We need an all-electric injection moulding machine with a take-out robot for moulders of technical parts. We build each one to a single customer's order, about 60 a year. Clamp force is 2,400 kN. Closing, injecting and screw drive must be electric; the secondary movements are your choice. Customers bring moulds up to 600 mm wide, 280 to 540 mm thick and 3.5 t, with up to two thirds of that on the moving half. They need 470 mm of opening, and 150 mm of ejector stroke at 35 kN. Mould fixing follows Euromap 2: M20 holes on a 140 mm grid, locating bores of 160 mm (fixed side) and 100 mm (moving side), ejector rods at the centre and 175 mm to either side.

Shots go up to 250 cm³ at 2,650 bar, and filled plastics ask for 900 Nm at the screw. Many materials need drying, so keep 120 litres in a drying hopper on the machine, and add colour dosing. The robot takes parts of 5 kg out of the open mould with the gates shut and puts them down 2.5 m behind the machine's centre line. It runs round the clock in 30-second cycles, and the moving platen's guides should last 25,000 hours even with the heaviest mould.

It must fit a bay 7 m long with 5.2 m of headroom, and weigh no more than 15 t. The hall supplies 400 V three-phase with neutral at 125 A, cooling water, compressed air, dry air and vacuum. Guarding follows ISO 20430; the customer fences the robot's set-down area. We have a normal machine builder's shop for machining, sheet metal, welding, painting and assembly. Foundries, forges, gear cutters, heat treaters, extruders, plastic and rubber moulders and the usual catalogue suppliers are within reach.

The designer's answer:

**What the brief comes down to**

The clamp puts 2,400 / 4 = 600 kN in each tie bar. A 40 mm screw has an area of 1,257 mm², so 2,650 bar means 333 kN of thrust. Its 225 mm stroke displaces 283 cm³. The moving half of the heaviest mould weighs 2.33 t and hangs in front of its platen. The robot must enter from above, because the gates stay shut.

**Decisions**

1. **A toggle makes the clamp force.** A ball screw of 40 mm lead pushing directly would need 2.4 MN × 0.04 / 2π = 15 kNm. A direct ram at 160 bar would be about 440 mm across and would make closing hydraulic. I use a double toggle with a 600 Nm hollow-shaft motor on an 80 × 40 ball screw.
   - Peak thrust is 1,200 Nm × 2π / 0.04 × 0.9 = 170 kN.
   - The rear links stop 1° short of straight. There, 2,400 kN asks about 25 kN at the crosshead, plus roughly 35 kN for pin friction at 0.1. The motor gives 84 kN continuously. On the way there the bars' stretch alone asks nearly 80 kN at about 1.8°, pin friction included; platens and mould add to that, within the peak thrust.
   - The knee lies 330 × sin 1° = 5.8 mm off the line of force. Two friction circles of 4 mm cover that, so the toggle locks itself. With very slippery oil the motor's brake must hold it.

2. **The force stays inside platens and tie bars.** At 110 mm diameter a bar carries 600,000 / 9,503 = 63 MPa and stretches about 0.8 mm. Only the fixed platen is bolted to the frame; the other two slide, so the frame carries weight alone. That lets it be a weldment of hollow sections, with 400 × 200 × 10 beams under the clamp.

3. **Platens are ribbed steel castings.** A solid block the size of the fixed platen would weigh 1.0 × 0.96 × 0.42 × 7,850 = 3.2 t; the ribbed one is estimated at 2 t. Ductile iron is about a fifth less stiff. The worst tension is estimated at 163 MPa, where the moving platen's lugs meet its ribs; R30 blends ease that corner. It pulses a million times a year, so the cast steel's grade must still be chosen for fatigue.

4. **The moving platen runs on rails, clear of the tie bars.** The moving half's 22.9 kN act 200 mm ahead of the face, 530 mm ahead of the rear blocks, and the blocks stand 250 mm apart. Each front block carries 22.9 × 530 / 250 / 2 = 24 kN of that, and about 7 kN of the platen's own weight.
   - A size 45 ball block (about 83 kN at 50 km) would last (83/31)³ × 50 = 960 km, or 7,500 hours.
   - A roller block (about 92 kN at 100 km) lasts (92/31)^(10/3) × 100 = 3,760 km, or 29,500 hours. A load 5% higher brings that down to 25,000.

5. **Four nuts set the mould height together.** One ring gear of 142 teeth turns four 36-tooth nuts: 6 × (142 + 36) / 2 = 534 mm, the radius on which the bars stand. One geared motor moves the rear platen 350 mm, for moulds of 250 to 600 mm.

6. **Injection pushes on the screw's own axis.** Two parallel spindles would have to be kept in step. One 80 × 20 ball screw behind the plasticising screw doesn't. Its motor's 430 Nm peak through 28 and 80 teeth gives 1,229 Nm, or 347 kN at 90%. A second, equal motor rides on the slide and turns the screw with up to 1,229 Nm. Taper bushes hold the small pulleys, so nothing is pressed over the motor bearings.

7. **The barrel is 120 mm over a 40 mm bore.** At 2,650 bar the bore sees √3 × 265 × 60² / (60² − 20²) = 516 MPa. Quenched and tempered 42CrMo4 of this diameter yields at 550 MPa cold and about a fifth less at melt temperature, so it won't do. Barrel, head and nozzle are therefore of hot-work steel X38CrMoV5-1. Hardened and tempered, it still bears about 1,000 MPa at that heat, at a higher price and with the bores hardened against wear. The head's bore widens to the same 40 mm in 120 mm, and the nozzle sees √3 × 265 × 13.5² / (13.5² − 6²) = 572 MPa beside its thread, where 42CrMo4 of its size bears about 520 MPa hot. The screw tip, its check ring and their seat are of the same hot-work steel. At full pressure the tip's 24 mm shank pushes 265 × π / 4 × 24² = 120 kN onto the seat. With an M20 thread its shoulder would bear on a ring of only 62 mm², at about 1,900 MPa. An M16 thread leaves π / 4 × (23² − 17.2²) = 183 mm², at 655 MPa, and doesn't narrow the melt's way through the check ring. The closed ring itself pushes 265 × π / 4 × (39.9² − 32²) = 118 kN onto π / 4 × (35² − 32²) = 158 mm² of the seat, at about 750 MPa. The bought screw's 28 mm root carries 333,000 / 616 = 541 MPa, which its maker must confirm.

8. **Ejector and nozzle contact are hydraulic.** Two 50 mm cylinders at 160 bar push 63 kN and fit either side of the clamp spindle. Two 60 mm cylinders pull the nozzle on with 50 kN and hold it without travel. The price is a small servo-hydraulic pack.

9. **The robot is a three-axis gantry on the fixed platen.** A swinging picker on the fixed platen, which ends 0.5 m behind the centre line, would need an arm of at least 2 m, sweeping the aisle. A post at the beam's far end would stand in the set-down area. So the 260 × 180 × 8 beam cantilevers from a riser.
   - About 106 kg at full reach bends it 1,040 × 2,020³ / (3 × 206,000 × 3.67×10⁷) = 0.4 mm.
   - The vertical axis lifts about 39 kg, or 380 N, against 850 N continuous.
   - Four cups at 0.6 bar hold 258 N, or 129 N by friction on an upright part. A 5 kg part accelerated at 5 m/s² pulls 74 N, a factor of only 1.7 where vacuum handling asks for 2. The controller therefore limits loaded moves to 3 m/s², which pulls 5 × (9.81 + 3) = 64 N and costs some cycle time.
   - With the part's weight 0.2 m out, the wrist needs about 11 of its 20 Nm, gripper included.

10. **Guards act twice.** Opening either gate removes drive torque and drops a 32 mm bolt into a toothed rack on the moving platen. A switched flap closes the purge area.

11. **Drying stands beside the injection unit.** A 550 mm hopper on a frame column holds about 150 litres to its lid, and keeps that weight off the moving carriage. A small hopper, loader and colour doser sit over the feed throat.

**How the pieces are made**

- Frame, riser and beam: sawn and welded S355. Rail seats are milled after welding, because welding pulls them out of line.
- Platens: sand cast with draft and clamping ears, the moving one with cored tie bar holes, then milled and bored.
- Links and housing plates: flame-cut S355, bored; mating faces ground where needed.
- Toggle pins and drive shaft: 42CrMo4, hardened where they wear. Barrel, head, nozzle and the screw's non-return valve: hot-work steel, hardened and tempered. Bushes and height nuts: phosphor bronze.
- Covers and cabinet: mostly 2 mm DC01, laser-cut and folded; 60 sets a year don't pay for press tools.
- Robot arms: one aluminium extrusion serves both, about 3 m per machine.
- Bought: motors, drives, ball screws, bearings, rails, cylinders, plasticising screw, heaters, loaders, valves and controls.

**Cables and hoses**

Motor cables leave through the cabinet's back into the open bed. Clamp cables run low along the inner side of the near clamp beam and rise in free loops. The robot's cables and air share a loom, fixed near mid-travel. Metering valves oil the toggle, its guides and both ball nuts.

**Assembly**

1. Weld and machine the frame, level it on 11 mounts and fit the rails.
2. Build the rear platen with spindle, crosshead and rear links; set it on its blocks.
3. Set the moving platen, pin the front links, then bolt down the fixed platen.
4. Put the tie nuts in place and slide in the tie bars; fit ring gear, height nuts and height drive.
5. Build the injection unit aside. Bolt its walls to the sled, then ream both together for dowels. Roll it on with its nozzle cylinders and join their rods to the fixed platen.
6. Fit cabinet, hoods, hoppers and guards.
7. Mount riser, beam and robot; wire up and test the safety circuits.

For service, the cross tie over the clamp comes off so that the toggle can be lifted out. The hoods unscrew in four pieces.

**Check against the brief**

| Target | Verdict |
|---|---|
| 2,400 kN | to be tested; drive and tie bars suffice by calculation, the bars with rolled threads |
| Electric main movements | met; ejector and nozzle contact are hydraulic |
| Mould 600 wide, 280–540 thick | met: 670 clear, 250–600 |
| Opening 470; ejector 150, 35 kN | met: 530; 180, 63 kN peak |
| Euromap 2 fixing | met for the sizes given |
| 250 cm³ | met: 283 |
| 2,650 bar | to be tested: barrel, head, nozzle and screw tip bear it by calculation, the highest figure being about 750 MPa, on the check ring's seat, where their steel bears about 1,000, but the drive has only 4% in hand before belt losses; if they take it, a stronger motor is needed |
| 900 Nm | met as a peak, for about a quarter of each cycle: (457 / 900)² = 0.26; 457 Nm continuous; ask the customer how long metering takes, as more needs a larger motor |
| Drying 120 l, colour dosing | met: 120 l leaves about 110 mm free under the lid |
| Robot 5 kg, 2.5 m | reach met: 2.85 m; grip to be tested |
| Guides 25,000 h, 3.5 t mould | 29,500 h by calculation, but starting and stopping aren't in it; work them out, and fit longer blocks if they take the 5% |
| 30-second cycles round the clock | to be tested, after adding up all moves, metering and cooling |
| 7 m bay, 5.2 m headroom | met: 6.34 m with the carriage back, 4.64 m with the arm up |
| 15 t | met by estimate: 12 t, though a sum of pieces nears 13.4 t; weigh the first |
| 400 V, 125 A | to be tested, once the supply module is settled |
| ISO 20430 | not shown: work out safety distances, stopping times and performance levels before release, then assess the first machine |

**Weak spots still open**

- Bending at the nuts leaves the tie bar threads an estimated 55 MPa of alternating stress, where about 67 is allowed. By VDI 2230, threads not rolled after heat treatment bear only 0.85 × (150 / 110 + 45) = 39 MPa. Rolling must therefore be specified.
- Injection at 333 kN and 200 mm/s takes 67 kW at the screw. With drive losses and all heaters on, that can exceed the supply's 87 kVA, so the controller switches off the heaters' 12.5 kW and holds other peaks back while the screw injects. Through the ball screw it is 67 / 0.9 = 74 kW, or 124 A at 600 V, where the supply module gives 120 A: confirm its overload rating or add bus capacitors.
- The wrist comes down only to the mould's centre, and the cups to 1.31 m above the floor. The customer must still be asked whether the set-down table can hold the part's top at that height; if not, the vertical arm must grow.

**Open points**

- The drag chains and ducts that carry cables and hoses remain to be selected, by bend radius and stroke, and their brackets to be designed. The model that follows doesn't have them.

design.py (build123d, millimetres) builds the pieces and their assembly, and ends with product, the parts list, where each made piece names the folder of its shop programs. Its other words: bodies: what moves as one, the first standing still; joins: how the copies of a body hold; joints: a tree, each at 0 in the pose drawn; stops: copies that meet at the end of a range; loops: pins that close a linkage; couples: gears, screws, belts and cables; cables: drawn only; order: each copy with the way it comes from, and how far; show: about six seconds of the product at work; yearly: how many are made in a year; spec: the ratings, loads, sizes and flows of such a product; drives: what moves each axis; tools: tool points with their payload; tolerances: datums, sizes and fits that matter, by piece. Part 1 of 7:

FILE: design.py
"""All-electric 2400 kN toggle injection moulding machine with a Cartesian take-out robot."""

import math
from collections import defaultdict
from contextlib import contextmanager

from build123d import *


XP, XM, YP, YM, ZP, ZM = (Vector(v) for v in ((1, 0, 0), (-1, 0, 0), (0, 1, 0), (0, -1, 0), (0, 0, 1), (0, 0, -1)))
SIDES = (-1, 1)  # operator's side, far side
CUT = Mode.SUBTRACT

# ---------------------------------------------------------------- standards
PITCH = {3: 0.5, 4: 0.7, 5: 0.8, 6: 1, 8: 1.25, 10: 1.5, 12: 1.75, 16: 2, 20: 2.5, 24: 3, 30: 3.5}  # ISO 261
CLEAR = {3: 3.4, 4: 4.5, 5: 5.5, 6: 6.6, 8: 9, 10: 11, 12: 13.5, 16: 17.5, 20: 22}  # ISO 273
RAIL = {  # ISO 12090-1 profile rails and their narrow blocks; of the holes, 60, 80 and 105 apart, only those with a screw are drawn
    25: dict(w=23, h=22, top=36, gap=5.5, wide=48, long=84, holes=35, m=6, deep=11, screw=6, sink=(11, 9)),
    35: dict(w=34, h=29, top=48, gap=7.5, wide=70, long=112, holes=50, m=8, deep=13, screw=8, sink=(14, 12)),
    45: dict(w=45, h=38, top=60, gap=9.5, wide=86, long=139, holes=60, m=10, deep=17, screw=12, sink=(20, 17)),
}
CLINCH = {4: (5.4, 7.9), 5: (6.4, 8.7)}  # self-clinching nuts: hole, body
SHEET, BEND, CREASE = 2, 2, 10  # covers: thickness, inside radius of folds and of the hoods' shallow creases
DRAFT = 1
VENT = 6.6  # vent holes of welded tubes, and holes that hold a piece on the machine table
STOP_D, STOP_H = 20, 30  # rubber end stop
DOWEL_D, DOWEL_HOLE = 10, 18  # ISO 2338 m6 pins in reamed holes
DOWEL_SLOT_L, DOWEL_SLOT_START = 14, 9  # the slot for the second pin of a pair, and the hole that its cutter starts in
GREASE_NIPPLE_D = 8  # thread, major diameter
GREASE_NIPPLE_DEEP = 5.5  # length of the thread
GREASE_NIPPLE_AF = 9  # hexagon, across flats
GREASE_NIPPLE_BODY = 3  # height of the hexagon
GREASE_NIPPLE_ANGLE = 0  # the head's lean from the thread's axis
GREASE_NIPPLE_Z = 3  # height at which the head's axis leaves the thread's
GREASE_NIPPLE_OUT = 0  # along the head's axis to its foot
GREASE_NIPPLE_HEAD = 6.5  # diameter of the head's bead, which the coupler grips


def grid(us, vs):
    return [(u, v) for u in us for v in vs]


def square(pitch, u=0, v=0):
    return grid((u - pitch / 2, u + pitch / 2), (v - pitch / 2, v + pitch / 2))


def polar(r, degrees):
    return r * math.cos(math.radians(degrees)), r * math.sin(math.radians(degrees))


def circle(d, count, start=0):
    return [polar(d / 2, start + k * 360 / count) for k in range(count)]


def row(first, pitch, count):
    return [first + k * pitch for k in range(count)]


def on_x(x, points):
    return [(x, u, v) for u, v in points]


def on_y(y, points):
    return [(u, y, v) for u, v in points]


def on_z(z, points):
    return [(u, v, z) for u, v in points]


# ---------------------------------------------------------------- machine axis and strokes
AXIS_Z = 1450
FACE_X = -280  # mould face of the fixed platen
MOULD, MOULD_MIN, MOULD_MAX = 430, 250, 600  # mould height as set, and its limits
OPENING, EJECT, SHOT = 530, 180, 225
CARRIAGE = (-130, 220)  # forward, the nozzle reaches 30 into the mould
TRAVERSE, STRIP, VERTICAL = (-2250, 750), (-500, 0), (-500, 700)
GATE_TRAVEL = 1100

# ---------------------------------------------------------------- frame
BEAM_Y, BEAM_TOP, BEAM_X = 560, 880, (-2850, 140)
BEAM = (200, 400, 10)  # EN 10219 hollow sections: width, height, wall
LEG, BED, CARRIER, POST = (200, 200, 10), (160, 160, 8), (90, 90, 6), (50, 50, 6)
FOOT_Z, FOOT_T = 85, 25
LEG_Z = FOOT_Z + FOOT_T
LEG_X = (-2750, -1395, -78)
SEAT_X, SEAT_W, SEAT_T = (-2600, -520), 100, 20
PAD_T, SEAT_STOCK = 40, 5  # seats and pads are milled down by this once the frame is welded; what stays beside a rail is its reference shoulder
PLATEN_RAIL_X, PLATEN_RAIL_L = -2570, 2040
PLATEN_RAIL_HOLES = row(45, 210, 10)
PLATEN_RAIL_Z = BEAM_TOP + SEAT_T
BED_Y, BED_TOP, BED_X = 300, 1025, (290, 3010)
BED_POST_X = (370, 1600, 2830)
BED_FACE = BED_Y + BED[0] / 2
SILL_Z = LEG_Z + BED[1] / 2
CROSS_TUBE_Z, CROSS_BEAM_X, STUB_Z = 600, 40, 680
SHELF, SHELF_Z, SHELF_UNITS, UNIT_BOLTS = (400, 230, 8), 700, (-100, -290), ((0, -90), (0, 90))  # for lubricator and water manifold, behind the machine
BED_SEAT_W, BED_SEAT_T = 80, 25
CARRIAGE_RAIL_X, CARRIAGE_RAIL_L, CARRIAGE_RAIL_Y = 480, 2325, 280
CARRIAGE_RAIL_HOLES = row(112.5, 210, 11)
CARRIAGE_RAIL_Z = BED_TOP + BED_SEAT_T
STAND_X, STAND_W, STAND_T, STAND_PLAY = 290, 90, 20, 4
AIR_Z, AIR_BOLTS = 700, ((-45, 0), (45, 0))
RESISTOR, RESISTOR_Z = (150, 480, 140), 620
MOUNT_HEX = (40, 55)

# ---------------------------------------------------------------- clamp
TIE_D, TIE_PITCH = 110, 6
TIES = grid((-(670 + TIE_D) / 2, (670 + TIE_D) / 2), (-(620 + TIE_D) / 2, (620 + TIE_D) / 2))
TIE_X, TIE_L, TIE_THREADS = -2700, 2950, (530, 125)
TIE_NUT_D, TIE_NUT_L, TIE_NUT_PCD = 180, 110, 148
TIE_LOCK_T, TIE_LOCK_BOLTS = 12, circle(60, 2)
PLATEN_W, PLATEN_H, SLAB, FIXED_DEPTH, BOSS_D, RIB = 1000, 960, 120, 420, 200, 80
RING_RIB, RING_RIB_DEPTH = (410, 570), 385  # round the nozzle, behind the mould
SIDE_RIB_Y, CROSS_RIB_Z, RIB_DEPTH = (298, 475), (105, 205), 380  # a box round the ejector
LUG_HEEL, LUG_BLEND = 270, 30  # behind the moving face, where a lug's inner edge runs into the cross rib, and the radius between the two
TIE_BUSH_D = 125
FIXED_FOOT = BEAM_TOP + PAD_T - AXIS_Z
SLIDING_FOOT = PLATEN_RAIL_Z + RAIL[45]["top"] - AXIS_Z
FOOT_EDGE, FLANGE_T, STEP = 650, 50, 10
FIXED_TABLE_HOLES, MOVING_TABLE_HOLES, REAR_TABLE_HOLES = (45, 135, 285, 370), row(-360, 64, 6), (30, 95)
FIXED_BOLTS = (60, 200, 340)
ROBOT_PAD = PLATEN_H / 2 + STEP
MOULD_BOLTS = [(y, z) for y, z in grid(row(-350, 140, 6), row(-350, 140, 6)) if 200 < math.hypot(y, z) < 420]  # Euromap 2, M20
MOVING_X = FACE_X - MOULD
MOVING_BLOCKS, LIFT_EYE_Y = (-330, -80), 300
REAR_T, REAR_BLOCK = 125, 62
ROW_RIB_Z, ROW_RIB_DEPTH, ROW_RIB_END = 480, 300, (190, 410)  # the rear platen's rib along each pivot row; its end: depth, and y
ROW_Z, LUG_B, LUG_A = 460, 480, 465  # pivot rows; pivots behind the moving face and ahead of the rear platen's back
REAR_LINK, FRONT_LINK, CROSS_LINK, ARM, ARM_ANGLE, CROSS_Z = 330, 400, 160, 220, 20, 225
LOCK_ANGLE = 1  # of the rear links when the mould is shut: the knee lies within the pins' friction circles, so the toggle locks itself
PIN_D, SMALL_PIN_D, BUSH_D, SMALL_BUSH_D = 80, 60, 95, 70
EYE, LUG_EYE, SMALL_EYE, OIL_WAY = 85, 90, 55, 5
REAR_LINK_Y, FRONT_LINK_Y = (100, 200), ((49, 98), (202, 251))
REAR_LUG_Y = ((30, 98), (202, 280))
CROSS_T, CROSS_ARM, CROSS_LINK_T, CHEEK_Y = 110, 55, 90, (47, 95)
FORK_ROOT, CROSS_TABLE_HOLES = CROSS_Z - 75, grid((-200, 200), (-30, 30))
GUIDE_Y, GUIDE_D, GUIDE_BUSH_D, GUIDE_L = 300, 60, 75, 680
COLLAR_D, COLLAR_W = 96, 20
KEEPER_T, KEEPER_HOLES = 8, (-11, 11, 60)
PRESS, PLAY, THRUST = 0.06, 0.1, 1.85  # THRUST: the bushes stand out of their eyes as thrust faces, which the fitter faces to suit the cast lugs
LIGHT_PRESS = 0.025  # on ground seats: the radial bearings' rings


def toggle(angle):
    """Knee, front pivot, arm pivot and crosshead pivot of the upper row, as (x from the rear pivot, z from the axis)."""
    x, z = polar(REAR_LINK, -angle)
    knee, front = (x, ROW_Z + z), (x + math.sqrt(FRONT_LINK**2 - z**2), ROW_Z)
    x, z = polar(ARM, -angle - ARM_ANGLE)
    return knee, front, (x, ROW_Z + z), (x - math.sqrt(CROSS_LINK**2 - (ROW_Z + z - CROSS_Z) ** 2), CROSS_Z)


KNEE, FRONT_PIVOT, ARM_PIVOT, CROSS_PIVOT = toggle(LOCK_ANGLE)
OPEN_SPAN = FRONT_PIVOT[0] - OPENING
OPEN_ANGLE = math.degrees(math.acos((REAR_LINK**2 + OPEN_SPAN**2 - FRONT_LINK**2) / (2 * REAR_LINK * OPEN_SPAN)))
CROSS_STROKE = CROSS_PIVOT[0] - toggle(OPEN_ANGLE)[3][0]
PIVOT_X = MOVING_X - LUG_B - FRONT_PIVOT[0]
REAR_X = PIVOT_X - LUG_A
CROSS_X = PIVOT_X + CROSS_PIVOT[0]
ARM_HOLE = polar(ARM, -ARM_ANGLE)
OPEN_STOP_X = CROSS_X - CROSS_T / 2 - CROSS_STROKE - COLLAR_W
ARM_KEEPER = 125  # direction of the arm pin's keeper on the rear link

MODULE, NUT_TEETH, RING_TEETH, PINION_TEETH, GEAR_W, BACKLASH = 6, 36, 142, 18, 40, 0.4
RING_BORE, ROLLER_D, ROLLER_SPIGOT = 760, 60, (20, 10)
ROLLERS = circle(RING_BORE - ROLLER_D - 0.4, 4, 45)
PINION_Z = MODULE * (RING_TEETH + PINION_TEETH) / 2
NIPPLE_Z = -90
HUB_D, HEIGHT_NUT_L, RETAINER_T, RETAINER_POST, SPACER_D, SPACER_L = 160, 120, 20, 135, 30, 40.4
HEIGHT_PLATE_POSTS = ((-105, 30), (105, 30))
HEIGHT_SHAFT, HEIGHT_KEY, HEIGHT_SHOULDER_D, SEAT_START = 40, (12, 36), 50, 10  # SEAT_START: from a motor's flange to the seat on its shaft
PINION_HUB_D, PINION_WASHER, PINION_RECESS = 60, (54, 10), (56, 11)  # diameter, and thickness or depth
PINION_GAP, WASHER_GAP = 1, 1  # from the pinion to the platen, and from the shaft's end to the washer
PINION_FLOOR = -PINION_GAP - PINION_RECESS[1]
HEIGHT_REACH, HEIGHT_SHAFT_TAP = SPACER_L + RETAINER_T + PINION_FLOOR - WASHER_GAP, 28  # DIN 332 DS M12 in the shaft's end
TIE_ANGLES = [math.degrees(math.atan2(z, y)) for y, z in TIES]

SPINDLE_D, JOURNAL_D, SHOULDER_D, CLAMP_LEAD, SHOT_LEAD = 80, 70, 95, 40, 20
BEARING_D, BEARING_RACE, BEARING_W, LOCKNUT_W = 200, 130, 70, 14
PILOT_D, PILOT_L, SLIP = 120, 8, 0.04  # bearings, load cell and ball nut centre each other, and stand in honed bores
BOLT_RING = circle(165, 6, 30)  # bearings, ball nuts, load cell and nut sleeve
BALL_NUT_D, BALL_NUT_L, BALL_FLANGE_T = 140, 160, 30
NUT_PORT = (BEARING_D / 2, 0, BALL_FLANGE_T / 2)
TORQUE_D, TORQUE_L, TORQUE_FLANGE = 400, 330, 470
TORQUE_BOLTS = circle(436, 6)

EJECTOR_T, EJECTOR_H, EJECTOR_BACK, CARRIER_T = 40, 130, 350, 35
EJECTOR_RODS, EJECTOR_GUIDES, EJECTOR_RAMS = (-175, 0, 175), (-240, 240), (-115, 115)
EJECTOR_RAM = dict(bore=50, outer=70, rod=28, flange=90, holes=70, m=8, stroke=EJECT)
NOZZLE_RAM = dict(bore=60, outer=80, rod=40, flange=110, holes=84, m=12, stroke=CARRIAGE[1] - CARRIAGE[0])
RAM_Y, RAM_CAP, PISTON = 175, 40, 40
RACK_Y, RACK_Z, RACK_T, RACK_FOOT, RACK_BOLTS = -520, -67, 25, -46, grid(row(-240, 60, 4), (-16,))
RACK_ROOT, RACK_CREST, RACK_TEETH = 14, 34, row(-752, OPENING / 8, 9)  # the bolt finds a gap with the mould shut and with it open
GUARD_ARM, GUARD_ARM_X, GUARD_ARM_BOLTS = (1010, 60, 90), 5, grid((28, 88), (-24, 24))
HOOK_T, HOOK_BOLTS = 25, ((0, -22), (0, 22))
GUARD_Y, GUARD_Z = RACK_Y - RACK_T / 2, RACK_Z + RACK_CREST + 2 + GUARD_ARM[2] / 2
PAWL_X, PAWL_D, PAWL_DROP, PAWL_BOLTS = 965, 32, 21, circle(68, 2)
SWITCH_Y, EJECTOR_SWITCH_Y, HEIGHT_MOTOR_BOLTS = 68, -195, 108

# ---------------------------------------------------------------- injection unit
SLED_X, SLED_W, SLED_T = (1170, 2700), 660, 40
SLED_Z = CARRIAGE_RAIL_Z + RAIL[45]["top"]
DECK = SLED_Z + SLED_T - AXIS_Z
SLED_BLOCKS = (1475, 2035)
FRONT_X, BACK_X, WALL_T, WALL_W, WALL_TOP = SLED_X[0], 2300, 100, 580, 296
WALL_BOLTS, WALL_DOWELS, WALL_EYES = (-180, 0, 180), (-90, 90), ((-210, -105), (210, -105))
STAYS, STAY_D = grid((-185, 185), (-200, 200)), 60
SHOT_RAIL_X, SHOT_RAIL_L, SHOT_RAIL_Y, SHOT_RAIL_HOLES = 1285, 600, 110, (20, 180, 420, 580)
SHOE_X, SHOE_W, SHOE_T, SHOE_BLOCKS = (1310, 1640), 300, 30, (1355, 1590)
SHOE_Z = SLED_Z + SLED_T + RAIL[35]["top"]
SHOT_STOPS, SHOT_STOP_D, SHOT_STOP_STUD = ((-100, 185), (100, -185)), (40, 50), 30  # opposite each other, so that they take the screw's thrust on its axis
SLIDE_X, PLATE_T, SLIDE_TOP, SLIDE_BOLTS, SLIDE_DOWELS = 1395, 40, 215, (-55, 0, 55), (-28, 28)
SUPPORT, NEEDLE = (65, 23), (90, 26)  # bore and width of the radial bearings beside the pulleys
CELL_T, CELL_FLANGE, CELL_BOLTS, SLEEVE_L = 70, 22, circle(165, 6), 240
CELL_X = SLIDE_X + PLATE_T + BEARING_W
SLED_PORTS, WATER_WAYS, SPINDLE_END = ((2200, -100), (2450, -120)), ((960, 100), (1035, 100)), (55, 16)
SHOT_NUT_X = CELL_X + CELL_T + SLEEVE_L
BELT_PITCH, BIG_TEETH, SMALL_TEETH, BELT_W, BELT_T, PULLEY_W, MOTOR_Y = 14, 80, 28, 68, 6, 85, 299.3  # MOTOR_Y: for a belt of 1400
TAKE_UP, WASHER_T, JACK, JACK_BOLTS = 5, 5, (30, 25, 70), (-22, 22)
BIG_D, SMALL_D = (teeth * BELT_PITCH / math.pi for teeth in (BIG_TEETH, SMALL_TEETH))
METER_PULLEY_X, SHOT_PULLEY_X = 1290, 2410
SERVO, SERVO_L, SERVO_SHAFT, SERVO_REACH, SERVO_KEY, SERVO_BOLTS, SERVO_PILOT = 220, 480, 48, 145, (14, 80), 186, 180
# The small pulleys sit on taper bushes 2517
TAPER_BUSH_D = 85.5  # diameter at the large end
TAPER_BUSH_L = 44.5  # length
TAPER_BUSH_TAPER = 4  # angle of the cone, a side
TAPER_BUSH_BORE = 48  # bore as drawn
TAPER_BUSH_PCD = 82.55  # circle of the half holes
TAPER_BUSH_SCREW = 12.7  # grub screws, Whitworth
TAPER_BUSH_ANGLES = [0, 180, 90]  # where the half holes lie: the screws, then one or two to jack it out
TAPER_BUSH_KW = 14  # keyway width
TAPER_BUSH_KT = 3.8  # keyway depth
TAPER_BUSH_TIP = TAPER_BUSH_D - 2 * TAPER_BUSH_L * math.tan(math.radians(TAPER_BUSH_TAPER))
TAPER_BUSH_KEYWAY = 130  # degrees from the first screw
GRUB_L, GRUB_PITCH = 1.6 * TAPER_BUSH_SCREW + 4, 25.4 / 12
GRUB_HOLES = [polar(TAPER_BUSH_PCD / 2, a) for a in TAPER_BUSH_ANGLES]
GRUBS = GRUB_HOLES[:2]  # the third hole jacks the bush out
JACK_Y = MOTOR_Y - SERVO / 2 - TAKE_UP - JACK[1] / 2
MOTOR_PLATE_X, MOTOR_PLATE_BOLTS = SHOT_PULLEY_X + SERVO_REACH - PLATE_T, (70, 125, 180)
FEED_X, FEED_L, FEED_W, FEED_BOLTS, THROAT_X = 915, 140, 220, square(160), 985
FEED_DOWELS = ((45, 95), (-45, -95))
FEED_TABLE_HOLES = [(-y, z) for y, z in FEED_DOWELS]
SCREW_D, SCREW_X, FLIGHTS, NECK_L, SHANK_D, SHANK_L, LAND = 40, 170, 880, 66, 32, 46, 4
ROOTS = ((0, 34.6), (200, 34.6), (440, 28), (FLIGHTS + NECK_L, 28))  # metering, compression and feed zones
BARREL_D, BARREL_X, BARREL_NUT_L = 120, 105, 30
BARREL_L = FEED_X + FEED_L + BARREL_NUT_L - BARREL_X
HEAD_L, HEAD_BOLTS, SPIGOT_D, SPIGOT_L = 140, circle(94, 12), 58, 6
NOZZLE_L, NOZZLE_THREAD, MELT_WAY, RING_TRAVEL = 145, 30, 12, 3
NOZZLE_R, NOZZLE_HEX, NOZZLE_HEX_Z = 15, 46, (-25, -1)  # the tip's radius seats in an R15.5 sprue bush
BARREL_NUT_BOLTS = circle(146, 6)
SHAFT_X, NOSE_D, SOCKET_D, PAD_L, LOCK_T, LOCK_BOLTS = 1115, 60, 33, 8, 8, circle(46, 2, 90)
SHANK_END = SCREW_X + FLIGHTS + NECK_L + SHANK_L
KEY_W, KEY_DEPTH, KEY_Z = 20, 7, [METER_PULLEY_X + PULLEY_W - SHAFT_X - back for back in (68, 18)]
COLLAR_SCREW, LUG_SCREW = 38, 19
HEATERS, HEATER_L, SHORT_HEATER_L, HEAD_HEATER_X, NOZZLE_HEATER_X = row(130, 156, 5), 130, 60, -30, -125
HEAD_D, WELL, WELLS, HEAD_WELL_X = 64, (5, 18), [x + HEATER_L + 13 for x in HEATERS], 38  # thermocouples read the steel beside each band
GUARD_X, GUARD_BOLTS = (30, 868), grid((935, 1010), (-62,))
SHIELD_X, SHIELD_Y, SHIELD_Z = FACE_X + FIXED_DEPTH - 20, 455, (-566, 435)
SHIELD_BOLTS = [*grid((-435, 435), (-200, 200)), *grid((-200, 200), (415,))]
FLAP_W, FLAP_Z, FLAP_HINGES, FLAP_SWING = 264, (-150, 345), (-90, 90), 188  # FLAP_Z: the opening's sill and the hinges' axis
TUNNEL_W, TUNNEL_Z, TUNNEL_L, TUNNEL_EAVE = 244, (-180, 112), 168, 20
FLAP_FITTINGS, FLAP_SWITCH_Y = (62, 72), 170  # pull and coded actuator on the tunnel's sides, the switch beside it
SPINE_X, SPINE_W, SPINE_T, CREST_T = (FRONT_X, 3190), 80, 10, 30
HOOD_X, HOOD_SEAM = 1155, 2095
SKIRT_Y = SLED_W / 2 + SHEET
FRONT_HOOD = ((1, 338), (330, 338), (480, 146), (480, -82), (400, -237), (SKIRT_Y, -277), (SKIRT_Y, -335))
REAR_HOOD = ((1, 308), (320, 308), (470, 150), (470, -70), (400, -182), (SKIRT_Y, -260), (SKIRT_Y, -365))
TAIL_X = (3215, 3215, 3160, 3084, 3045, 2870, 2690)
FRONT_LOUVRES, REAR_LOUVRES = (1500, 1720, 1940), (2500, 2720, 2940)
FRONT_HOOD_BOLTS, REAR_HOOD_BOLTS, REAR_SKIRT_BOLTS, SKIRT_Z, CREST_Y = (1300, 1620, 1940), (2160, 2600, 3100), (2160, 2400, 2640), -320, 24
SPINE_BOLTS = (FRONT_X + 30, FRONT_X + 70), (BACK_X + 30, BACK_X + 70)
BULKHEAD_BOLTS = grid((-270, 270), (-120, 120))
HOOD_WINDOW = ((1348, -16), (1749, -16), (1784, 82), (1348, 82))
PULL_X, PULL_Z, PULL_L = 1256, 30, 80

# ---------------------------------------------------------------- hoppers
THROAT_Z, THROAT_H, DOSER_H, NECK_H = AXIS_Z + FEED_W / 2, 70, 320, 93
SPOOL_D, SPOOL_BORE, SPOOL_THREAD, SPOOL_BOLTS = 180, 40, 64, circle(140, 4, 45)
HOPPER_Z = THROAT_Z + THROAT_H + DOSER_H + NECK_H
HOPPER_W, HOPPER_FOOT, HOPPER_KNEE, HOPPER_H, SIGHT_D = 240, 137, 101, 242, 50
LOADER_D, LOADER_H, LOADER_CONE, LOADER_BOLTS = 210, 330, 240, square(196)
LOADER_FOOT_BOLTS, LOADER_SLOPE, LID_T, CONE_BOLTS = circle(104, 4, 45), 22, 6, circle(72, 4, 45)
LOADER_TAPER, LOADER_STAND, HOPPER_MOUTH = 130, 90, 140  # the machine's loader stands on the lid, and fills the hopper up to its outlet
DRYER_X, DRYER_Y, DRYER_D, DRYER_Z, DRYER_H, DRYER_CONE, DRYER_MOUTH = 1910, 900, 550, 1680, 490, 330, 110
DRYER_ARM_T, DRYER_PORT, DRYER_PORT_D, HOSE_D = 25, (70, 200), 48, 38
RIM_D, RIM_BOLTS, INLET_D, INLET_Z, INLET_X = DRYER_D + 40, circle(DRYER_D + 21, 8, 22.5), 60, 390, (DRYER_D / 2 - 20, DRYER_D / 2 + 110)
LOADER_Z, DRYER_LOADER_Z = HOPPER_Z + HOPPER_H + LID_T + LOADER_STAND, DRYER_Z + DRYER_H + LID_T + LOADER_CONE
DRYER_ARM_Z = DRYER_Z - DRYER_CONE - DRYER_ARM_T

# ---------------------------------------------------------------- guards and cabinet
SIDE = 750  # inner face of the side covers
SKIN = SIDE + SHEET
COVER_X, COVER_SEAM, COVER_END, COVER_TOP = -2900, -2415, -1390, 2085
APRON_X, APRON_Z, APRON_TOP = (COVER_X, 100), 440, 915
APRON_MID = sum(APRON_X) / 2
APRON_HOLE = 8  # the long rows of M6 pass it under the gate rails
CARRIER_Z = (677, APRON_TOP - CARRIER[1] / 2)
GATE_RAIL_Z, GATE_RAIL_X, GATE_RAIL_L, GATE_RAIL_HOLES = (677, 892), -2615, 2390, row(-1050, 420, 6)
GATE_X, GATE_W, GATE_Z, GATE_H, GATE_DEPTH, GATE_GAP = -852, 1266, 605, 1495, 20, 4
GATE_BLOCKS, GATE_PLATE_T = (-540, 540), 21  # pane and plate together
GATE_Y = SKIN + RAIL[25]["top"] + GATE_PLATE_T + SHEET
GATE_STOPS = [(GATE_X + x + end + s * (RAIL[25]["long"] + STOP_D) / 2 - APRON_MID, GATE_RAIL_Z[1] - 22) for s, end, x in zip(SIDES, (-GATE_TRAVEL, 0), GATE_BLOCKS)]
WINDOW_W, WINDOW_Z, WINDOW_LAP, PANE_T = 1150, (390, 1450), 20, 6
GATE_SCREW_Y = (PANE_T + GATE_PLATE_T) / 2
GATE_BOLTS, GATE_SIDE_BOLTS = (-500, 0, 500), (440, 930, 1420)
HANDLE_X, HANDLE_L, HANDLE_FEET = 612, 570, (360, 520)
COVER_POST_X, COLUMN_POST_X = (-2870, COVER_SEAM, COVER_END - POST[0] / 2), (-30, 65)
CROSS_TIE_X, CROSS_TIE = COVER_END - 30, (60, 42)
COLUMN_X = GATE_X + GATE_W / 2 + GATE_GAP
COLUMN = ((COLUMN_X, 608), (45, 608), (252, 1043), (252, 1608), (115, 2050), (75, 2095), (COLUMN_X, 2095))
COLUMN_BOLTS = grid(COLUMN_POST_X, (1100, 1540))
PANEL_X, PANEL_Z, PANEL_DEPTH = (-208, 250), (1043, 1608), 28
PANEL_BOSSES = grid((-185, 228), (1066, 1490))
SCREEN_X, SCREEN_Z = (-54, 214), (1082, 1558)
STOP_BUTTON, KEYS_X, KEYS_Z = (-150, 1552), (-186, -110), (1075, 1390)
DISPLAY, DISPLAY_SIZE = (62, 1795), (238, 195, 55)
DISPLAY_BOLTS = ((DISPLAY[0] - 50, DISPLAY[1]), (DISPLAY[0] + 50, DISPLAY[1]))
LAMP_X, LAMP_L = -152, 124
PLINTH_Y, PLINTH_Z, PLINTH_BACK, PLINTH_BOLTS = 720, (15, 450), 480, (165, 300)
END_BOLTS = grid((-725, 725), (1000, 1500, 2000))
SCREEN_BOLTS, GATE_LEAD, LEAD_HOLE = (1050, 1950), (SIDE - 65, 935), 12
CABINET_X, CABINET_Z, CABINET_LEFT, BACK_T = (APRON_X[1], 2920), (45, 885), 145, 6
MOUNT_Y = -BED_FACE - BACK_T
CABINET_BOLTS = grid(BED_POST_X, (140, 830))
DOOR_Z, DOOR_DEPTH, DOOR_GAP = (60, 857), 18, 3
DOORS = ((203, 878, 1), (920, 1700, -1), (1706, 2486, 1), (2554, 2898, -1))  # left edge, right edge, hinge side
HINGE_Z, HINGE_H, HINGE_LEAF, HINGE_T, HINGE_OUT, DOOR_SWING = (88, 826), 36, 19, 4, 8, (176, 172, 176, 176)
CAM_Z, CAM_T = DOOR_DEPTH + SHEET + 0.6, 3
LOCK_Z, LOCK_IN, EARTH_STUD = (95, 822), 34, (105, 146)
DRIVE_Z, FRONT_SEAM = 570, 2520
MODULES = {  # width, height, depth; places (x, z) on the mounting plate
    "Large drive": ((200, 320, 260), ((1050, DRIVE_Z), (1270, DRIVE_Z), (1800, DRIVE_Z))),
    "Supply module": ((200, 320, 260), ((2020, DRIVE_Z),)),
    "Small drive": ((70, 320, 260), grid((1440, 2190, 2270, 2350, 2430), (DRIVE_Z,))),
    "Line filter": ((110, 260, 140), ((2610, 690),)),
    "Main contactor": ((110, 130, 150), ((2610, 360),)),
    "Isolator": ((100, 130, 160), ((2830, 690),)),
    "Circuit breakers": ((54, 90, 75), ((2725, 690),)),
    "Heater breaker": ((54, 90, 75), ((2725, 380),)),
    "Earth bar": ((100, 30, 55), ((2830, 400),)),
    "Controller": ((300, 130, 110), ((640, 760),)),
    "Power supply": ((90, 130, 130), ((530, 585),)),
    "Safety relay": ((45, 100, 115), ((630, 585),)),
    "Heater relays": ((300, 100, 120), ((640, 420),)),
}
ON_BUS, PUSHED_THROUGH, HEAT_SINK = ("Large drive", "Supply module", "Small drive"), ("Large drive", "Supply module"), (160, 270, 70)
BUS_TAPS = sorted(x for name in ON_BUS for x, _ in MODULES[name][1])
BUSBAR, BUS_X, BUS_Z, BUS_BOSS = (20, 5), (BUS_TAPS[0] - 20, BUS_TAPS[-1] + 20), (620, 655), 8
BUS_Y = MOUNT_Y - MODULES["Supply module"][0][2] - BUS_BOSS
MAIN_SWITCH, ROSE, ROSE_T, ROSE_BOLTS, SWITCH_SHAFT = (-480, 690), 72, 8, square(56), (8, 56)  # on the cabinet's end wall
SOCKET, SOCKET_BOLTS = (172, 665), ((0, -16), (0, 16))
BOARD_AT, BOARD_SIZE, BOARD_T, BOARD_STAND = (770, 585), (120, 80), 1.6, 10
BOARD_HOLES = grid((-55, 55), (-35, 35))
PORT_Z, HEATER_PORT, SIGNAL_PORT = 305, 560, 860
CABLE_PORTS = grid((HEATER_PORT, SIGNAL_PORT, 1050, 1270, 1440, 1725, 1800, 2190, 2350), (PORT_Z,))
PORT_D, GLAND, FAN, FAN_W, FAN_PITCH = 60, (-511, 130), (-620, 400), 176, 190
PACK_X, PACK_BOLTS, TRAY_T = 2215, grid((-320, 320), (-140, 140)), 8
BED_PANEL_BOLTS, TOP_BOLTS = grid(BED_POST_X, (330, 810)), grid((CABINET_LEFT + 20, CABINET_X[1] - 20), (-690, -440))
GATE_SWITCH_X, ACTUATOR_Z, SWITCH_BOLTS, PANEL_SCREW_Y = -300, 929, ((-35, 0), (35, 0)), 682
COVER_PANELS = ((COVER_X, COVER_SEAM - 1), (COVER_SEAM + 1, COVER_END))

# ---------------------------------------------------------------- robot
ROBOT_X, ROBOT_BEAM, ROBOT_Y, ROBOT_Z = -220, (260, 180, 8), (-530, 3280), 2808
RAIL_BED_W, RAIL_BED_T, RAIL_BED_STOCK = 210, 12, 4
ROBOT_TOP = ROBOT_Z + ROBOT_BEAM[1] + RAIL_BED_T
RISER, RISER_Y, RISER_T, BEAM_PAD_T = (200, 300, 10), 250, 25, 25
RISER_Z = AXIS_Z + ROBOT_PAD
RISER_BOLTS = grid((ROBOT_X, 40), (60, 440))
SADDLE_Y, SADDLE_BOLTS = (10, 830), grid((-85, 85), (50, 460, 790))
TRAVERSE_RAILS, TRAVERSE_RAIL_Y, TRAVERSE_RAIL_L, TRAVERSE_RAIL_HOLES = (-85, 85), -400, 3500, row(40, 240, 15)
RAIL_BED_LAND = (TRAVERSE_RAILS[0] + RAIL[25]["w"] / 2, -40)  # stays as rolled, and is the first rail's shoulder
PLUG_WELDS = grid([sum(RAIL_BED_LAND) / 2], row(125, 250, 7))
RACK_OFF = 47  # the arms' racks lie this far beside their rails
RACK, PINION_D, MESH = 20, 60, 30.2  # module 2 rack section, pinion pitch diameter, pinion axis to the rack's pitch face
TRAVERSE_RACK_Y, TRAVERSE_RACK_L, TRAVERSE_RACK_HOLES = -360, 3120, row(20, 440, 8)
HEAD_Y, TRUCK_BLOCKS, TRUCK_T = 2100, (-140, 140), 20
TRUCK_X, TRUCK_W, TRUCK_Z = (-370, 195), 420, ROBOT_TOP + RAIL[25]["top"]
TRAVERSE_MOTOR, STRIP_MOTOR = (ROBOT_X, -150), (115, -RACK_OFF - RACK / 2 - MESH)
GEARMOTOR, GEARMOTOR_L, GEARMOTOR_FLANGE, GEARMOTOR_BOLTS, GEARMOTOR_PILOT, GEARMOTOR_SHAFT = 80, 250, 106, 92, 68, (22, 48)
GEARMOTOR_COLLAR, GEARMOTOR_TAP = (30, 20), 19  # the shaft's collar: diameter, and its face from the flange; DIN 332 DS M8 in the shaft's end
GEARMOTOR_WASHER = (30, 6)  # diameter and thickness
GEARMOTOR_FLOOR = GEARMOTOR_SHAFT[1] + WASHER_GAP
ARM_W, ARM_H, ARM_WALLS, ARM_CORNER, ARM_PORTS = 110, 80, (7, 8), 24, grid((-43, 43), (12, 68))
BIG_BUFFER, BUFFER, BUFFER_Y, LUG_T, ARM_END_T = (80, 40, 12), (40, 30, 8), 44, 30, 15  # diameter, length, stud; all are struck end-on
STRIP_BLOCKS, STRIP_X = (-300, 0), TRUCK_X[0] - BUFFER[1]
STRIP_L = TRUCK_X[1] + BUFFER[1] - STRIP_X - STRIP[0]
STRIP_Z = TRUCK_Z + TRUCK_T + RAIL[35]["top"]
STRIP_RAIL_HOLES, STRIP_RACK_X, STRIP_RACK_L, STRIP_RACK_HOLES = row(60, 240, 5), 480, 600, (20, 300, 580)
HEAD_T, LIFT_BLOCKS, LIFT_MOTOR_Z = 20, (3030, 3340), 3290
HEAD_Z, CLEAR_SWITCH, CAM_BOLTS = (LIFT_BLOCKS[0] - 40, LIFT_BLOCKS[1] + 40), (-40, 3240), (-35, 35)
LIFT_X = STRIP_X - HEAD_T - RAIL[25]["top"]
LIFT_Z, LIFT_L = 2015, 1895
LIFT_RAIL_X, LIFT_RAIL_HOLES, LIFT_RACK_X, LIFT_RACK_L, LIFT_RACK_HOLES = 245, row(15, 180, 10), 535, 1300, row(20, 420, 4)
LIFT_LUG_X, LIFT_LUG_L, LIFT_LUG_BOLTS = HEAD_Z[0] - BUFFER[1] - VERTICAL[1] - LIFT_Z, 60, grid((-45, -15), (-43, 43))
CLEAR_CAM_X = CLEAR_SWITCH[1] - VERTICAL[1] - LIFT_Z
WRIST_BOLTS, GRIPPER_BOLTS = grid((-20, 20), (-20, 20)), grid((-18, 18), (-22, 22))
WRIST_PLATE_T, WRIST_DROP, WRIST_REACH, GRIPPER_T = 12, 55, 90, 8
WRIST = Vector(LIFT_X - ARM_H / 2, HEAD_Y, LIFT_Z - WRIST_PLATE_T - WRIST_DROP)
CUPS = grid((-70, 70), (-120, 120))
TRAY_Y, TRAY_Z, TRAY_BOLTS, LOOM_ANCHOR = (-420, 1250), 2860, row(-350, 510, 4), 1100  # the loom is fixed at the middle of its travel
CAP_DEPTH, CAP_BOLT, BEAM_PORT_Y = 100, 60, 950
VALVE_BOX = ((-145, 0), (60, 0), (260, 130), (260, 205), (-145, 245))
VALVE_BOX_Y, VALVE_BOX_BOLTS, VALVES_AT = -250, grid((-50, 30), (-192,)), (100, 130)
JUNCTION, LOOM_PORT = ((-120, 50), (-236, -170), (0, 198)), (-20, 144)

BUFFER_Z = TRUCK_Z + TRUCK_T / 2
HEIGHT = (MOULD - MOULD_MAX, MOULD - MOULD_MIN)
HEIGHT_STOPS = [(REAR_X + REAR_BLOCK + end + s * (RAIL[45]["long"] + STOP_D) / 2, 36) for s, end in zip(SIDES, HEIGHT)]
HEIGHT_SWITCHES = [REAR_X + REAR_BLOCK + end + s * 45 for s, end in zip(SIDES, HEIGHT)]
RETAINER_POSTS = [[(y + u, z + v) for u, v in circle(2 * RETAINER_POST, 2, a + 90)] for (y, z), a in zip(TIES, TIE_ANGLES)]
ALONG_Y = Plane((0, 0, 0), x_dir=XM, z_dir=YP)


# ================================================================ features
HOLES, PROFILES = [], []  # what the piece in hand has had drilled and turned; the shop's programs are written from these


def facing(at, way):
    return Plane(Vector(at), x_dir=YP if abs(way.X) > 0.5 else XP, z_dir=way)


def block(x, y, z, mode=Mode.ADD, r=0, along=Axis.Z):
    """A box between three pairs of limits, with its edges along one axis rounded."""
    box = Solid.make_box(*(abs(b - a) for a, b in (x, y, z)), Plane(tuple(min(pair) for pair in (x, y, z))))
    add(box.fillet(r, box.edges().filter_by(along)) if r else box, mode=mode)


def half(size):
    return -size / 2, size / 2


def outline(plane, points, r=0):
    with BuildSketch(plane) as sketch:
        area = sum(a[0] * b[1] - a[1] * b[0] for a, b in zip(points, [*points[1:], points[0]]))
        Polygon(*(points if area > 0 else points[::-1]), align=None)
        if r:
            fillet(sketch.vertices(), r)
    return sketch.sketch


def rounded(plane, w, h, r, at=(0, 0)):
    with BuildSketch(plane) as sketch:
        with Locations(at):
            RectangleRounded(w, h, r)
    return sketch.sketch


def hull(plane, *eyes):
    """The outline of a band drawn round eyes (u, v, radius), which are listed anticlockwise."""
    ways = [math.atan2(b[1] - a[1], b[0] - a[0]) - math.acos((a[2] - b[2]) / math.dist(a[:2], b[:2])) for a, b in zip(eyes, [*eyes[1:], eyes[0]])]
    rim = lambda eye, t: (eye[0] + eye[2] * math.cos(t), eye[1] + eye[2] * math.sin(t))
    with BuildSketch(plane) as sketch:
        with BuildLine():
            for k, eye in enumerate(eyes):
                t0, t1 = ways[k - 1], ways[k - 1] + (ways[k] - ways[k - 1]) % math.tau
                ThreePointArc(rim(eye, t0), rim(eye, (t0 + t1) / 2), rim(eye, t1))
                Line(rim(eye, t1), rim(eyes[(k + 1) % len(eyes)], t1))
        make_face()
    return sketch.sketch


def pegs(points, way, d, length, mode=Mode.ADD, end=None):
    """Cylinders, or cones that end at another diameter, from the points along the way."""
    planes = [facing(p, way) for p in points]
    add([Solid.make_cylinder(d / 2, length, p) if end is None else Solid.make_cone(d / 2, end / 2, length, p) for p in planes], mode=mode)


def drill(points, way, d, depth, blind=False, ream=False):
    pegs(points, way, d, depth, CUT)
    if blind:
        pegs([Vector(p) + way * depth for p in points], way, d, 0.3 * d, CUT, end=0)
    HOLES.extend(dict(at=Vector(p), way=way, d=d, depth=depth, blind=blind, ream=ream) for p in points)


def tap(points, way, m, depth, blind=True, pitch=None):
    """Threads at their major diameter; a blind one is drilled three pitches deeper."""
    pitch = pitch or PITCH[m]
    pegs(points, way, m, depth, CUT)
    if blind:
        pegs(points, way, m - pitch, depth + 3 * pitch, CUT)
        pegs([Vector(p) + way * (depth + 3 * pitch) for p in points], way, m - pitch, 0.3 * (m - pitch), CUT, end=0)
    HOLES.extend(dict(at=Vector(p), way=way, d=m - pitch, depth=depth, blind=blind, tap=m, pitch=pitch) for p in points)


def tap_through(points, way, m, depth, pitch=None):
    tap(points, way, m, depth, False, pitch)


def oil_way(points, way, wall):
    """A port for a metering valve, and its way through an eye to the bush."""
    drill(points, way, OIL_WAY, wall + 2)
    tap(points, way, 8, 10, pitch=1)


def hexagon(across, z0, z1, mode=Mode.ADD):
    extrude(outline(Plane.XY.offset(z0), circle(across / math.cos(math.pi / 6), 6)), z1 - z0, mode=mode)


def countersink(points, way, m, depth):
    """For ISO 10642 heads."""
    pegs(points, way, CLEAR[m], depth, CUT)
    pegs(points, way, 2.24 * m, 0.62 * m, CUT, end=m)
    HOLES.extend(dict(at=Vector(p), way=way, d=CLEAR[m], depth=depth, blind=False, sink=2.24 * m) for p in points)


def counterbore(points, way, m, d, sunk, depth):
    pegs(points, way, d, sunk, CUT)
    pegs(points, way, CLEAR[m], depth, CUT)


def broken(points, size):
    """A closed anticlockwise profile with its square outside corners chamfered, except on the axis."""
    out = []
    for a, b, c in zip([points[-1], *points], points, [*points[1:], points[0]]):
        before, after = (Vector(b) - Vector(a)).normalized(), (Vector(c) - Vector(b)).normalized()
        if size and b[0] > 0 and before.cross(after).Z > 0.99:
            out += [tuple(Vector(b) - before * size)[:2], tuple(Vector(b) + after * size)[:2]]
        else:
            out.append(b)
    return out


def turned(outer, inner=(), edge=1, reliefs=()):
    """A body round z. outer and inner: (diameter, z) with z rising; reliefs: (diameter, z0, z1) behind outside threads."""
    inner = list(inner) or [(0, outer[0][1]), (0, outer[-1][1])]
    profile = broken([(d / 2, z) for d, z in [*outer, *inner[::-1]]], edge)
    revolve(outline(Plane.XZ, profile), Axis.Z)
    for d, z0, z1 in reliefs:
        revolve(outline(Plane.XZ, [(d / 2, z0), (d, z0), (d, z1), (d / 2, z1)]), Axis.Z, mode=CUT)
    PROFILES.append(dict(profile=profile, reliefs=reliefs))


def steps(z, *lengths):
    """(diameter, length) pairs from z upward, as points for turned()."""
    points = []
    for d, length in lengths:
        points += [(d, z), (d, z + length)]
        z += length
    return points


def sleeve(outer, inner, length, edge=1, z=0):
    turned(steps(z, (outer, length)), steps(z, (inner, length)) if inner else (), edge)


def hollow(size, span, plane):
    """A square or rectangular tube along the plane's normal."""
    w, h, wall = size
    extrude(rounded(plane.offset(span[0]), w, h, 2 * wall), span[1] - span[0])
    extrude(rounded(plane.offset(span[0]), w - 2 * wall, h - 2 * wall, wall), span[1] - span[0], mode=CUT)


def bend_section(plane, centre, a, b, t, radius=BEND):
    """The section of a bend about centre, from direction a to direction b."""
    mid = (a + b).normalized()
    with BuildSketch(plane) as sketch:
        with BuildLine():
            for r in (radius, radius + t):
                ThreePointArc(*(centre + v * r for v in (a, mid, b)))
            for v in (a, b):
                Line(centre + v * radius, centre + v * (radius + t))
        make_face()
    return sketch.sketch


def folded(plane, path, spans, trims=None, t=SHEET, r=BEND):
    """Sheet on the left of a path in the plane. spans: its limits along the plane's normal at each point of the path; trims: other limits for whole legs."""
    path, trims = [Vector(p) for p in path], trims or {}
    spans = spans if isinstance(spans, list) else [spans] * len(path)
    ways = [(b - a).normalized() for a, b in zip(path, path[1:])]
    lefts = [ZP.cross(w) for w in ways]
    turns = [0, *(math.atan2(a.cross(b).Z, a.dot(b)) for a, b in zip(ways, ways[1:])), 0]
    backs = [(r + t * (turn > 0)) * math.tan(abs(turn) / 2) for turn in turns]
    world = lambda p, w=0: plane.from_local_coords((p.X, p.Y, w))
    for k, (way, left) in enumerate(zip(ways, lefts)):
        a, b = path[k] + way * backs[k], path[k + 1] - way * backs[k + 1]
        first, last = trims.get(k, spans[k]), trims.get(k, spans[k + 1])
        leg = Face(Wire.make_polygon([world(a, first[0]), world(b, last[0]), world(b, last[1]), world(a, first[1])]))
        extrude(leg, t, dir=world(left) - plane.origin)
        if abs(turns[k + 1]) > 1e-6:
            after, side = trims.get(k + 1, spans[k + 1]), math.copysign(1, turns[k + 1])
            w0, w1 = max(last[0], after[0]), min(last[1], after[1])
            centre = b + left * (r + t if side > 0 else -r)
            extrude(bend_section(plane.offset(w0), centre, left * -side, lefts[k + 1] * -side, t, r), w1 - w0, dir=plane.z_dir)

def tray(plane, points, depth, skip=()):
    """A face in the plane (its corners anticlockwise), with its edges folded back against the plane's normal."""
    points, back = [Vector(p) for p in points], BEND + SHEET
    ways = [(b - a).normalized() for a, b in zip(points, [*points[1:], points[0]])]
    insets = [0 if k in skip else back for k in range(len(points))]
    inner = [p + (ways[k] * insets[k - 1] - ways[k - 1] * insets[k]) / ways[k - 1].cross(ways[k]).Z for k, p in enumerate(points)]
    extrude(outline(plane, [(p.X, p.Y) for p in inner]), SHEET, dir=-plane.z_dir)
    reliefs = [2 * (ways[k - 1].dot(way) > 0.2) for k, way in enumerate(ways)]  # where flanges meet at a blunt corner
    for k, (a, b) in enumerate(zip(inner, [*inner[1:], inner[0]])):
        if k not in skip:
            a, b = a + ways[k] * reliefs[k], b - ways[k] * reliefs[(k + 1) % len(ways)]
            start, end = plane.from_local_coords(a), plane.from_local_coords(b)
            edge = Plane(start, x_dir=(end - start).cross(plane.z_dir), z_dir=start - end)
            sign = 1 if edge.y_dir.dot(plane.z_dir) > 0 else -1
            centre = Vector(0, -sign * back)
            extrude(bend_section(edge, centre, YP * sign, XP, SHEET), (b - a).length, dir=-edge.z_dir)
            extrude(outline(edge, [(BEND, -sign * back), (back, -sign * back), (back, -sign * depth), (BEND, -sign * depth)]), (b - a).length, dir=-edge.z_dir)


def rectangle(us, vs):
    return [(us[0], vs[0]), (us[1], vs[0]), (us[1], vs[1]), (us[0], vs[1])]


def gear_outline(teeth, z):
    """An involute gear of 20 degrees, with a tooth on +x; small gears have the root fillet that the hob leaves."""
    r, angle = MODULE * teeth / 2, math.radians(20)
    base, root, tip = r * math.cos(angle), r - 1.25 * MODULE, r + MODULE
    involute = lambda at: math.degrees(math.sqrt(max(at / base, 1) ** 2 - 1) - math.acos(min(base / at, 1)))
    thick = lambda at: 90 / teeth - math.degrees(BACKLASH / 2 / r) + involute(r) - involute(at)
    nose = 0.2 * MODULE
    corner = math.pi * MODULE / 4 + BACKLASH / 2 - (r - root) * math.tan(angle) - nose * math.tan(math.pi / 4 - angle / 2)

    def fillet_point(slope):
        roll, (u, v) = (r - root - nose) / math.tan(math.radians(slope)), polar(nose, slope)
        return math.hypot(roll + u, root + nose - v), 180 / teeth - math.degrees(math.atan2(roll + u, root + nose - v) - (roll - corner) / r)

    low = fillet_point(20)[0] if teeth < 100 else root
    flank = [(at, thick(at)) for at in (low + (tip - low) * (k / 5) ** 1.5 for k in range(6))]
    foot = [*map(fillet_point, (90, 60, 42, 31, 24)), flank[0]] if low > root else flank[:1]
    edges = []
    for turn in row(0, 360 / teeth, teeth):
        on = lambda at, off: (*polar(at, turn + off), z)
        for s in SIDES:
            if low > root:
                edges += [Edge.make_spline([on(at, s * off) for at, off in curve]) for curve in (foot, flank)]
            else:
                edges.append(Edge.make_three_point_arc(*(on(flank[k][0], s * flank[k][1]) for k in (0, 3, 5))))
        edges.append(Edge.make_three_point_arc(on(tip, -thick(tip)), on(tip, 0), on(tip, thick(tip))))
        edges.append(Edge.make_three_point_arc(on(*foot[0]), on(root, 180 / teeth), on(root, 360 / teeth - foot[0][1])))
    return Face(Wire(edges))


def cut_teeth(teeth):
    """Teeth on a blank whose rim lies from z = -GEAR_W to 0."""
    rim = Face(Wire.make_circle(MODULE * (teeth + 4) / 2, Plane.XY.offset(-GEAR_W)), [gear_outline(teeth, -GEAR_W).outer_wire()])
    extrude(rim, GEAR_W, dir=ZP, mode=CUT)


def mesh_phase(direction, teeth):
    """How a gear is turned to mesh with the ring gear, when it stands in that direction from it."""
    return direction + 180 - 180 / teeth + direction * RING_TEETH / teeth


def key(d, w, z, mode=Mode.ADD):
    """A DIN 6885 key that stands out of a shaft toward +x, or the keyway for it in a hub."""
    block((0, d / 2 + w / 4 + (0.3 if mode == CUT else 0)), half(w), z, mode)


def rail_section(size, grow=0):
    w, h = RAIL[size]["w"] / 2 + grow, RAIL[size]["h"]
    right = [(w, 0), (w, 0.3 * h), (w - 0.15 * h, 0.45 * h), (w - 0.15 * h, 0.62 * h), (w, 0.77 * h), (w, h + grow - 1), (w - 1, h + grow)]
    return [*right, *((-u, v) for u, v in right[::-1])]


def block_holes(size, u=0, v=0):
    return square(RAIL[size]["holes"], u, v)


# ================================================================ frame, one weldment of hollow sections
def strut(size, length, plane):
    """A plain tube with a vent hole."""
    with BuildPart() as tube:
        hollow(size, (0, length), plane)
        drill([plane.from_local_coords((size[0] / 2, 0, length / 2))], -plane.x_dir, VENT, size[2])
    return tube.part


def make_clamp_beam():
    with BuildPart() as beam:
        hollow(BEAM, (0, BEAM_X[1] - BEAM_X[0]), Plane.YZ)
        tap_through([(x - BEAM_X[0], -SWITCH_Y, BEAM[1] / 2) for x in HEIGHT_SWITCHES], ZM, 18, BEAM[2], 1)
    return beam.part


def make_cross_beam():
    return strut(BEAM, 2 * BEAM_Y - BEAM[0], ALONG_Y)


def make_cross_tube():
    with BuildPart() as tube:
        hollow(LEG, half(2 * BEAM_Y - BEAM[0]), ALONG_Y)
        drill([(0, 0, -LEG[1] / 2)], ZP, VENT, LEG[2])
    return tube.part


def make_leg():
    with BuildPart() as leg:
        hollow(LEG, (0, BEAM_TOP - BEAM[1] - LEG_Z), Plane.XY)
        for s in SIDES:
            tap_through([(s * LEG[0] / 2, 0, z - LEG_Z) for z in PLINTH_BOLTS], XM * s, 6, LEG[2])
    return leg.part


def foot_plate(size):
    with BuildPart() as plate:
        extrude(rounded(Plane.XY, size, size, 16), FOOT_T)
        tap_through([(0, 0, 0)], ZP, 24, FOOT_T)
    return plate.part


def make_leg_foot():
    return foot_plate(LEG[0])


def make_post_foot():
    return foot_plate(BED[0])


def seat_bar(length, w, t):
    """The seat of a size 45 rail, with the shoulder that the rail is set against."""
    block((0, length), half(w), (0, t + SEAT_STOCK))
    block((0, length), (-RAIL[45]["w"] / 2, w / 2), (t, t + SEAT_STOCK), CUT)


def make_rail_seat():
    with BuildPart() as seat:
        seat_bar(SEAT_X[1] - SEAT_X[0], SEAT_W, SEAT_T)
        tap_through([(PLATEN_RAIL_X + x - SEAT_X[0], 0, SEAT_T) for x in PLATEN_RAIL_HOLES], ZM, 12, SEAT_T)
        tap_through([(x - SEAT_X[0], y, SEAT_T) for x, y in HEIGHT_STOPS], ZM, 8, SEAT_T)
    return seat.part


def make_platen_pad():
    with BuildPart() as pad:
        block((0, FIXED_DEPTH), half(150), (0, PAD_T))
        tap_through([(x, 0, PAD_T) for x in FIXED_BOLTS], ZM, 20, PAD_T)
    return pad.part


def make_bed_post():
    with BuildPart() as post:
        hollow(BED, (0, BED_TOP - BED[1] - LEG_Z), Plane.XY)
        for z in sorted({z for _, z in CABINET_BOLTS}):
            tap_through([(0, -BED[1] / 2, z - LEG_Z)], YP, 8, BED[2])
        for z in sorted({z for _, z in BED_PANEL_BOLTS}):
            tap_through([(0, BED[1] / 2, z - LEG_Z)], YM, 6, BED[2])
    return post.part


def make_bed_beam():
    with BuildPart() as beam:
        hollow(BED, (0, BED_X[1] - BED_X[0]), Plane.YZ)
    return beam.part


def make_beam_cap():
    with BuildPart() as cap:
        extrude(rounded(Plane.YZ, BED[0], BED[1], 2 * BED[2]), 4)
    return cap.part


def make_bed_tie():
    return strut(BED, 2 * BED_Y - BED[0], ALONG_Y)


def make_sill():
    return strut(BED, BED_POST_X[1] - BED_POST_X[0] - BED[0], Plane.YZ)


def make_bed_stub():
    return strut(BED, BED_X[0] - BEAM_X[1], Plane.YZ)


def make_bed_seat():
    with BuildPart() as seat:
        seat_bar(CARRIAGE_RAIL_L, BED_SEAT_W, BED_SEAT_T)
        tap_through([(x, 0, BED_SEAT_T) for x in CARRIAGE_RAIL_HOLES], ZM, 12, BED_SEAT_T)
    return seat.part


def make_stand_plate():
    with BuildPart() as plate:
        block((0, STAND_W), half(2 * BED_Y + 40), (0, STAND_T))
    return plate.part


def make_stand_post():
    """Catches the long rod of a nozzle cylinder if it bows; in line it runs free."""
    high = AXIS_Z - BED_TOP - STAND_T
    with BuildPart() as post:
        block((10, STAND_W - 10), half(60), (0, high + 45))
        drill([(10, 0, high)], XP, NOZZLE_RAM["rod"] + STAND_PLAY, STAND_W - 20)
    return post.part


def make_pack_tray():
    with BuildPart() as plate:
        block(half(760), half(2 * BED_Y), (0, TRAY_T))
        tap_through(on_z(TRAY_T, PACK_BOLTS), ZM, 8, TRAY_T)
    return plate.part


def make_dryer_column():
    with BuildPart() as column:
        hollow(BED, (0, DRYER_ARM_Z - LEG_Z), Plane.XY)
        tap_through([(BED[0] / 2, y, AIR_Z + z - LEG_Z) for y, z in AIR_BOLTS], XM, 6, BED[2])
        tap_through([(0, BED[1] / 2, RESISTOR_Z + z - LEG_Z) for z in half(RESISTOR[1] + 20)], YM, 5, BED[2])
    return column.part


def make_service_shelf():
    length, w, t = SHELF
    with BuildPart() as shelf:
        extrude(outline(Plane.XY, rectangle((-length, 0), half(w)), 12), t)
        tap_through([(x + u, v, t) for x in SHELF_UNITS for u, v in UNIT_BOLTS], ZM, 8, t)
    return shelf.part


def make_dryer_arm():
    with BuildPart() as arm:
        extrude(outline(Plane.XY, rectangle((BED_POST_X[1] - BED[0] / 2 - DRYER_X, 80), half(BED[0])), 16), DRYER_ARM_T)
        pegs([(0, 0, 0)], ZP, SPOOL_BORE, DRYER_ARM_T, CUT)
        drill(on_z(0, CONE_BOLTS), ZP, CLEAR[8], DRYER_ARM_T)
    return arm.part


def carrier_tube():
    hollow(CARRIER, half(APRON_X[1] - APRON_X[0] - 10), Plane.YZ)


def make_lower_carrier():
    with BuildPart() as tube:
        carrier_tube()
        tap_through([(x, -CARRIER[0] / 2, 0) for x in GATE_RAIL_HOLES], YP, 6, CARRIER[2])
    return tube.part


def panel_screws(span):
    return [sum(span) / 2 + s * ((span[1] - span[0]) / 2 - 100) for s in SIDES]


def upper_carrier(side):
    top, middle = CARRIER[1] / 2, SIDE - CARRIER[0] / 2
    with BuildPart() as tube:
        carrier_tube()
        tap_through([(x, side * top, GATE_RAIL_Z[1] - CARRIER_Z[1]) for x in GATE_RAIL_HOLES], YM * side, 6, CARRIER[2])
        tap_through([(x, side * top, z - CARRIER_Z[1]) for x, z in GATE_STOPS], YM * side, 8, CARRIER[2])
        tap_through([(x - APRON_MID, side * (PANEL_SCREW_Y - middle), top) for span in COVER_PANELS for x in panel_screws(span)], ZM, 6, CARRIER[2])
        tap_through([(GATE_SWITCH_X + x - APRON_MID, side * 25, top) for x, _ in SWITCH_BOLTS], ZM, 5, CARRIER[2])
    return tube.part


def make_near_carrier():
    return upper_carrier(-1)


def make_far_carrier():
    return upper_carrier(1)


def make_cover_post():
    return strut(POST, COVER_TOP - POST[1] - APRON_TOP, Plane.XY)


def make_corner_post():
    with BuildPart() as post:
        hollow(POST, (0, COVER_TOP - POST[1] - APRON_TOP), Plane.XY)
        tap_through([(-POST[0] / 2, 0, z - APRON_TOP) for y, z in END_BOLTS if y > 0], XP, 6, POST[2])
    return post.part


def make_column_post():
    with BuildPart() as post:
        hollow(POST, (0, COVER_TOP - POST[1] - APRON_TOP), Plane.XY)
        for s in SIDES:
            tap_through([(0, s * POST[0] / 2, z - APRON_TOP) for z in sorted({z for _, z in COLUMN_BOLTS})], YM * s, 6, POST[2])
        tap_through([(POST[0] / 2, 0, z - APRON_TOP) for z in SCREEN_BOLTS], XM, 6, POST[2])
    return post.part


def make_top_rail():
    start = COVER_POST_X[0] - POST[0] / 2
    with BuildPart() as rail:
        hollow(POST, (0, COVER_END - start), Plane.YZ)
        tap_through([(x - start, 0, POST[1] / 2) for span in COVER_PANELS for x in panel_screws(span)], ZM, 6, POST[2])
        for s in SIDES:
            tap_through([(CROSS_TIE_X - start, s * POST[0] / 2, 0)], YM * s, 6, POST[2])
    return rail.part


def make_cross_rail():
    return strut(POST, 2 * (SIDE - POST[0]), ALONG_Y)
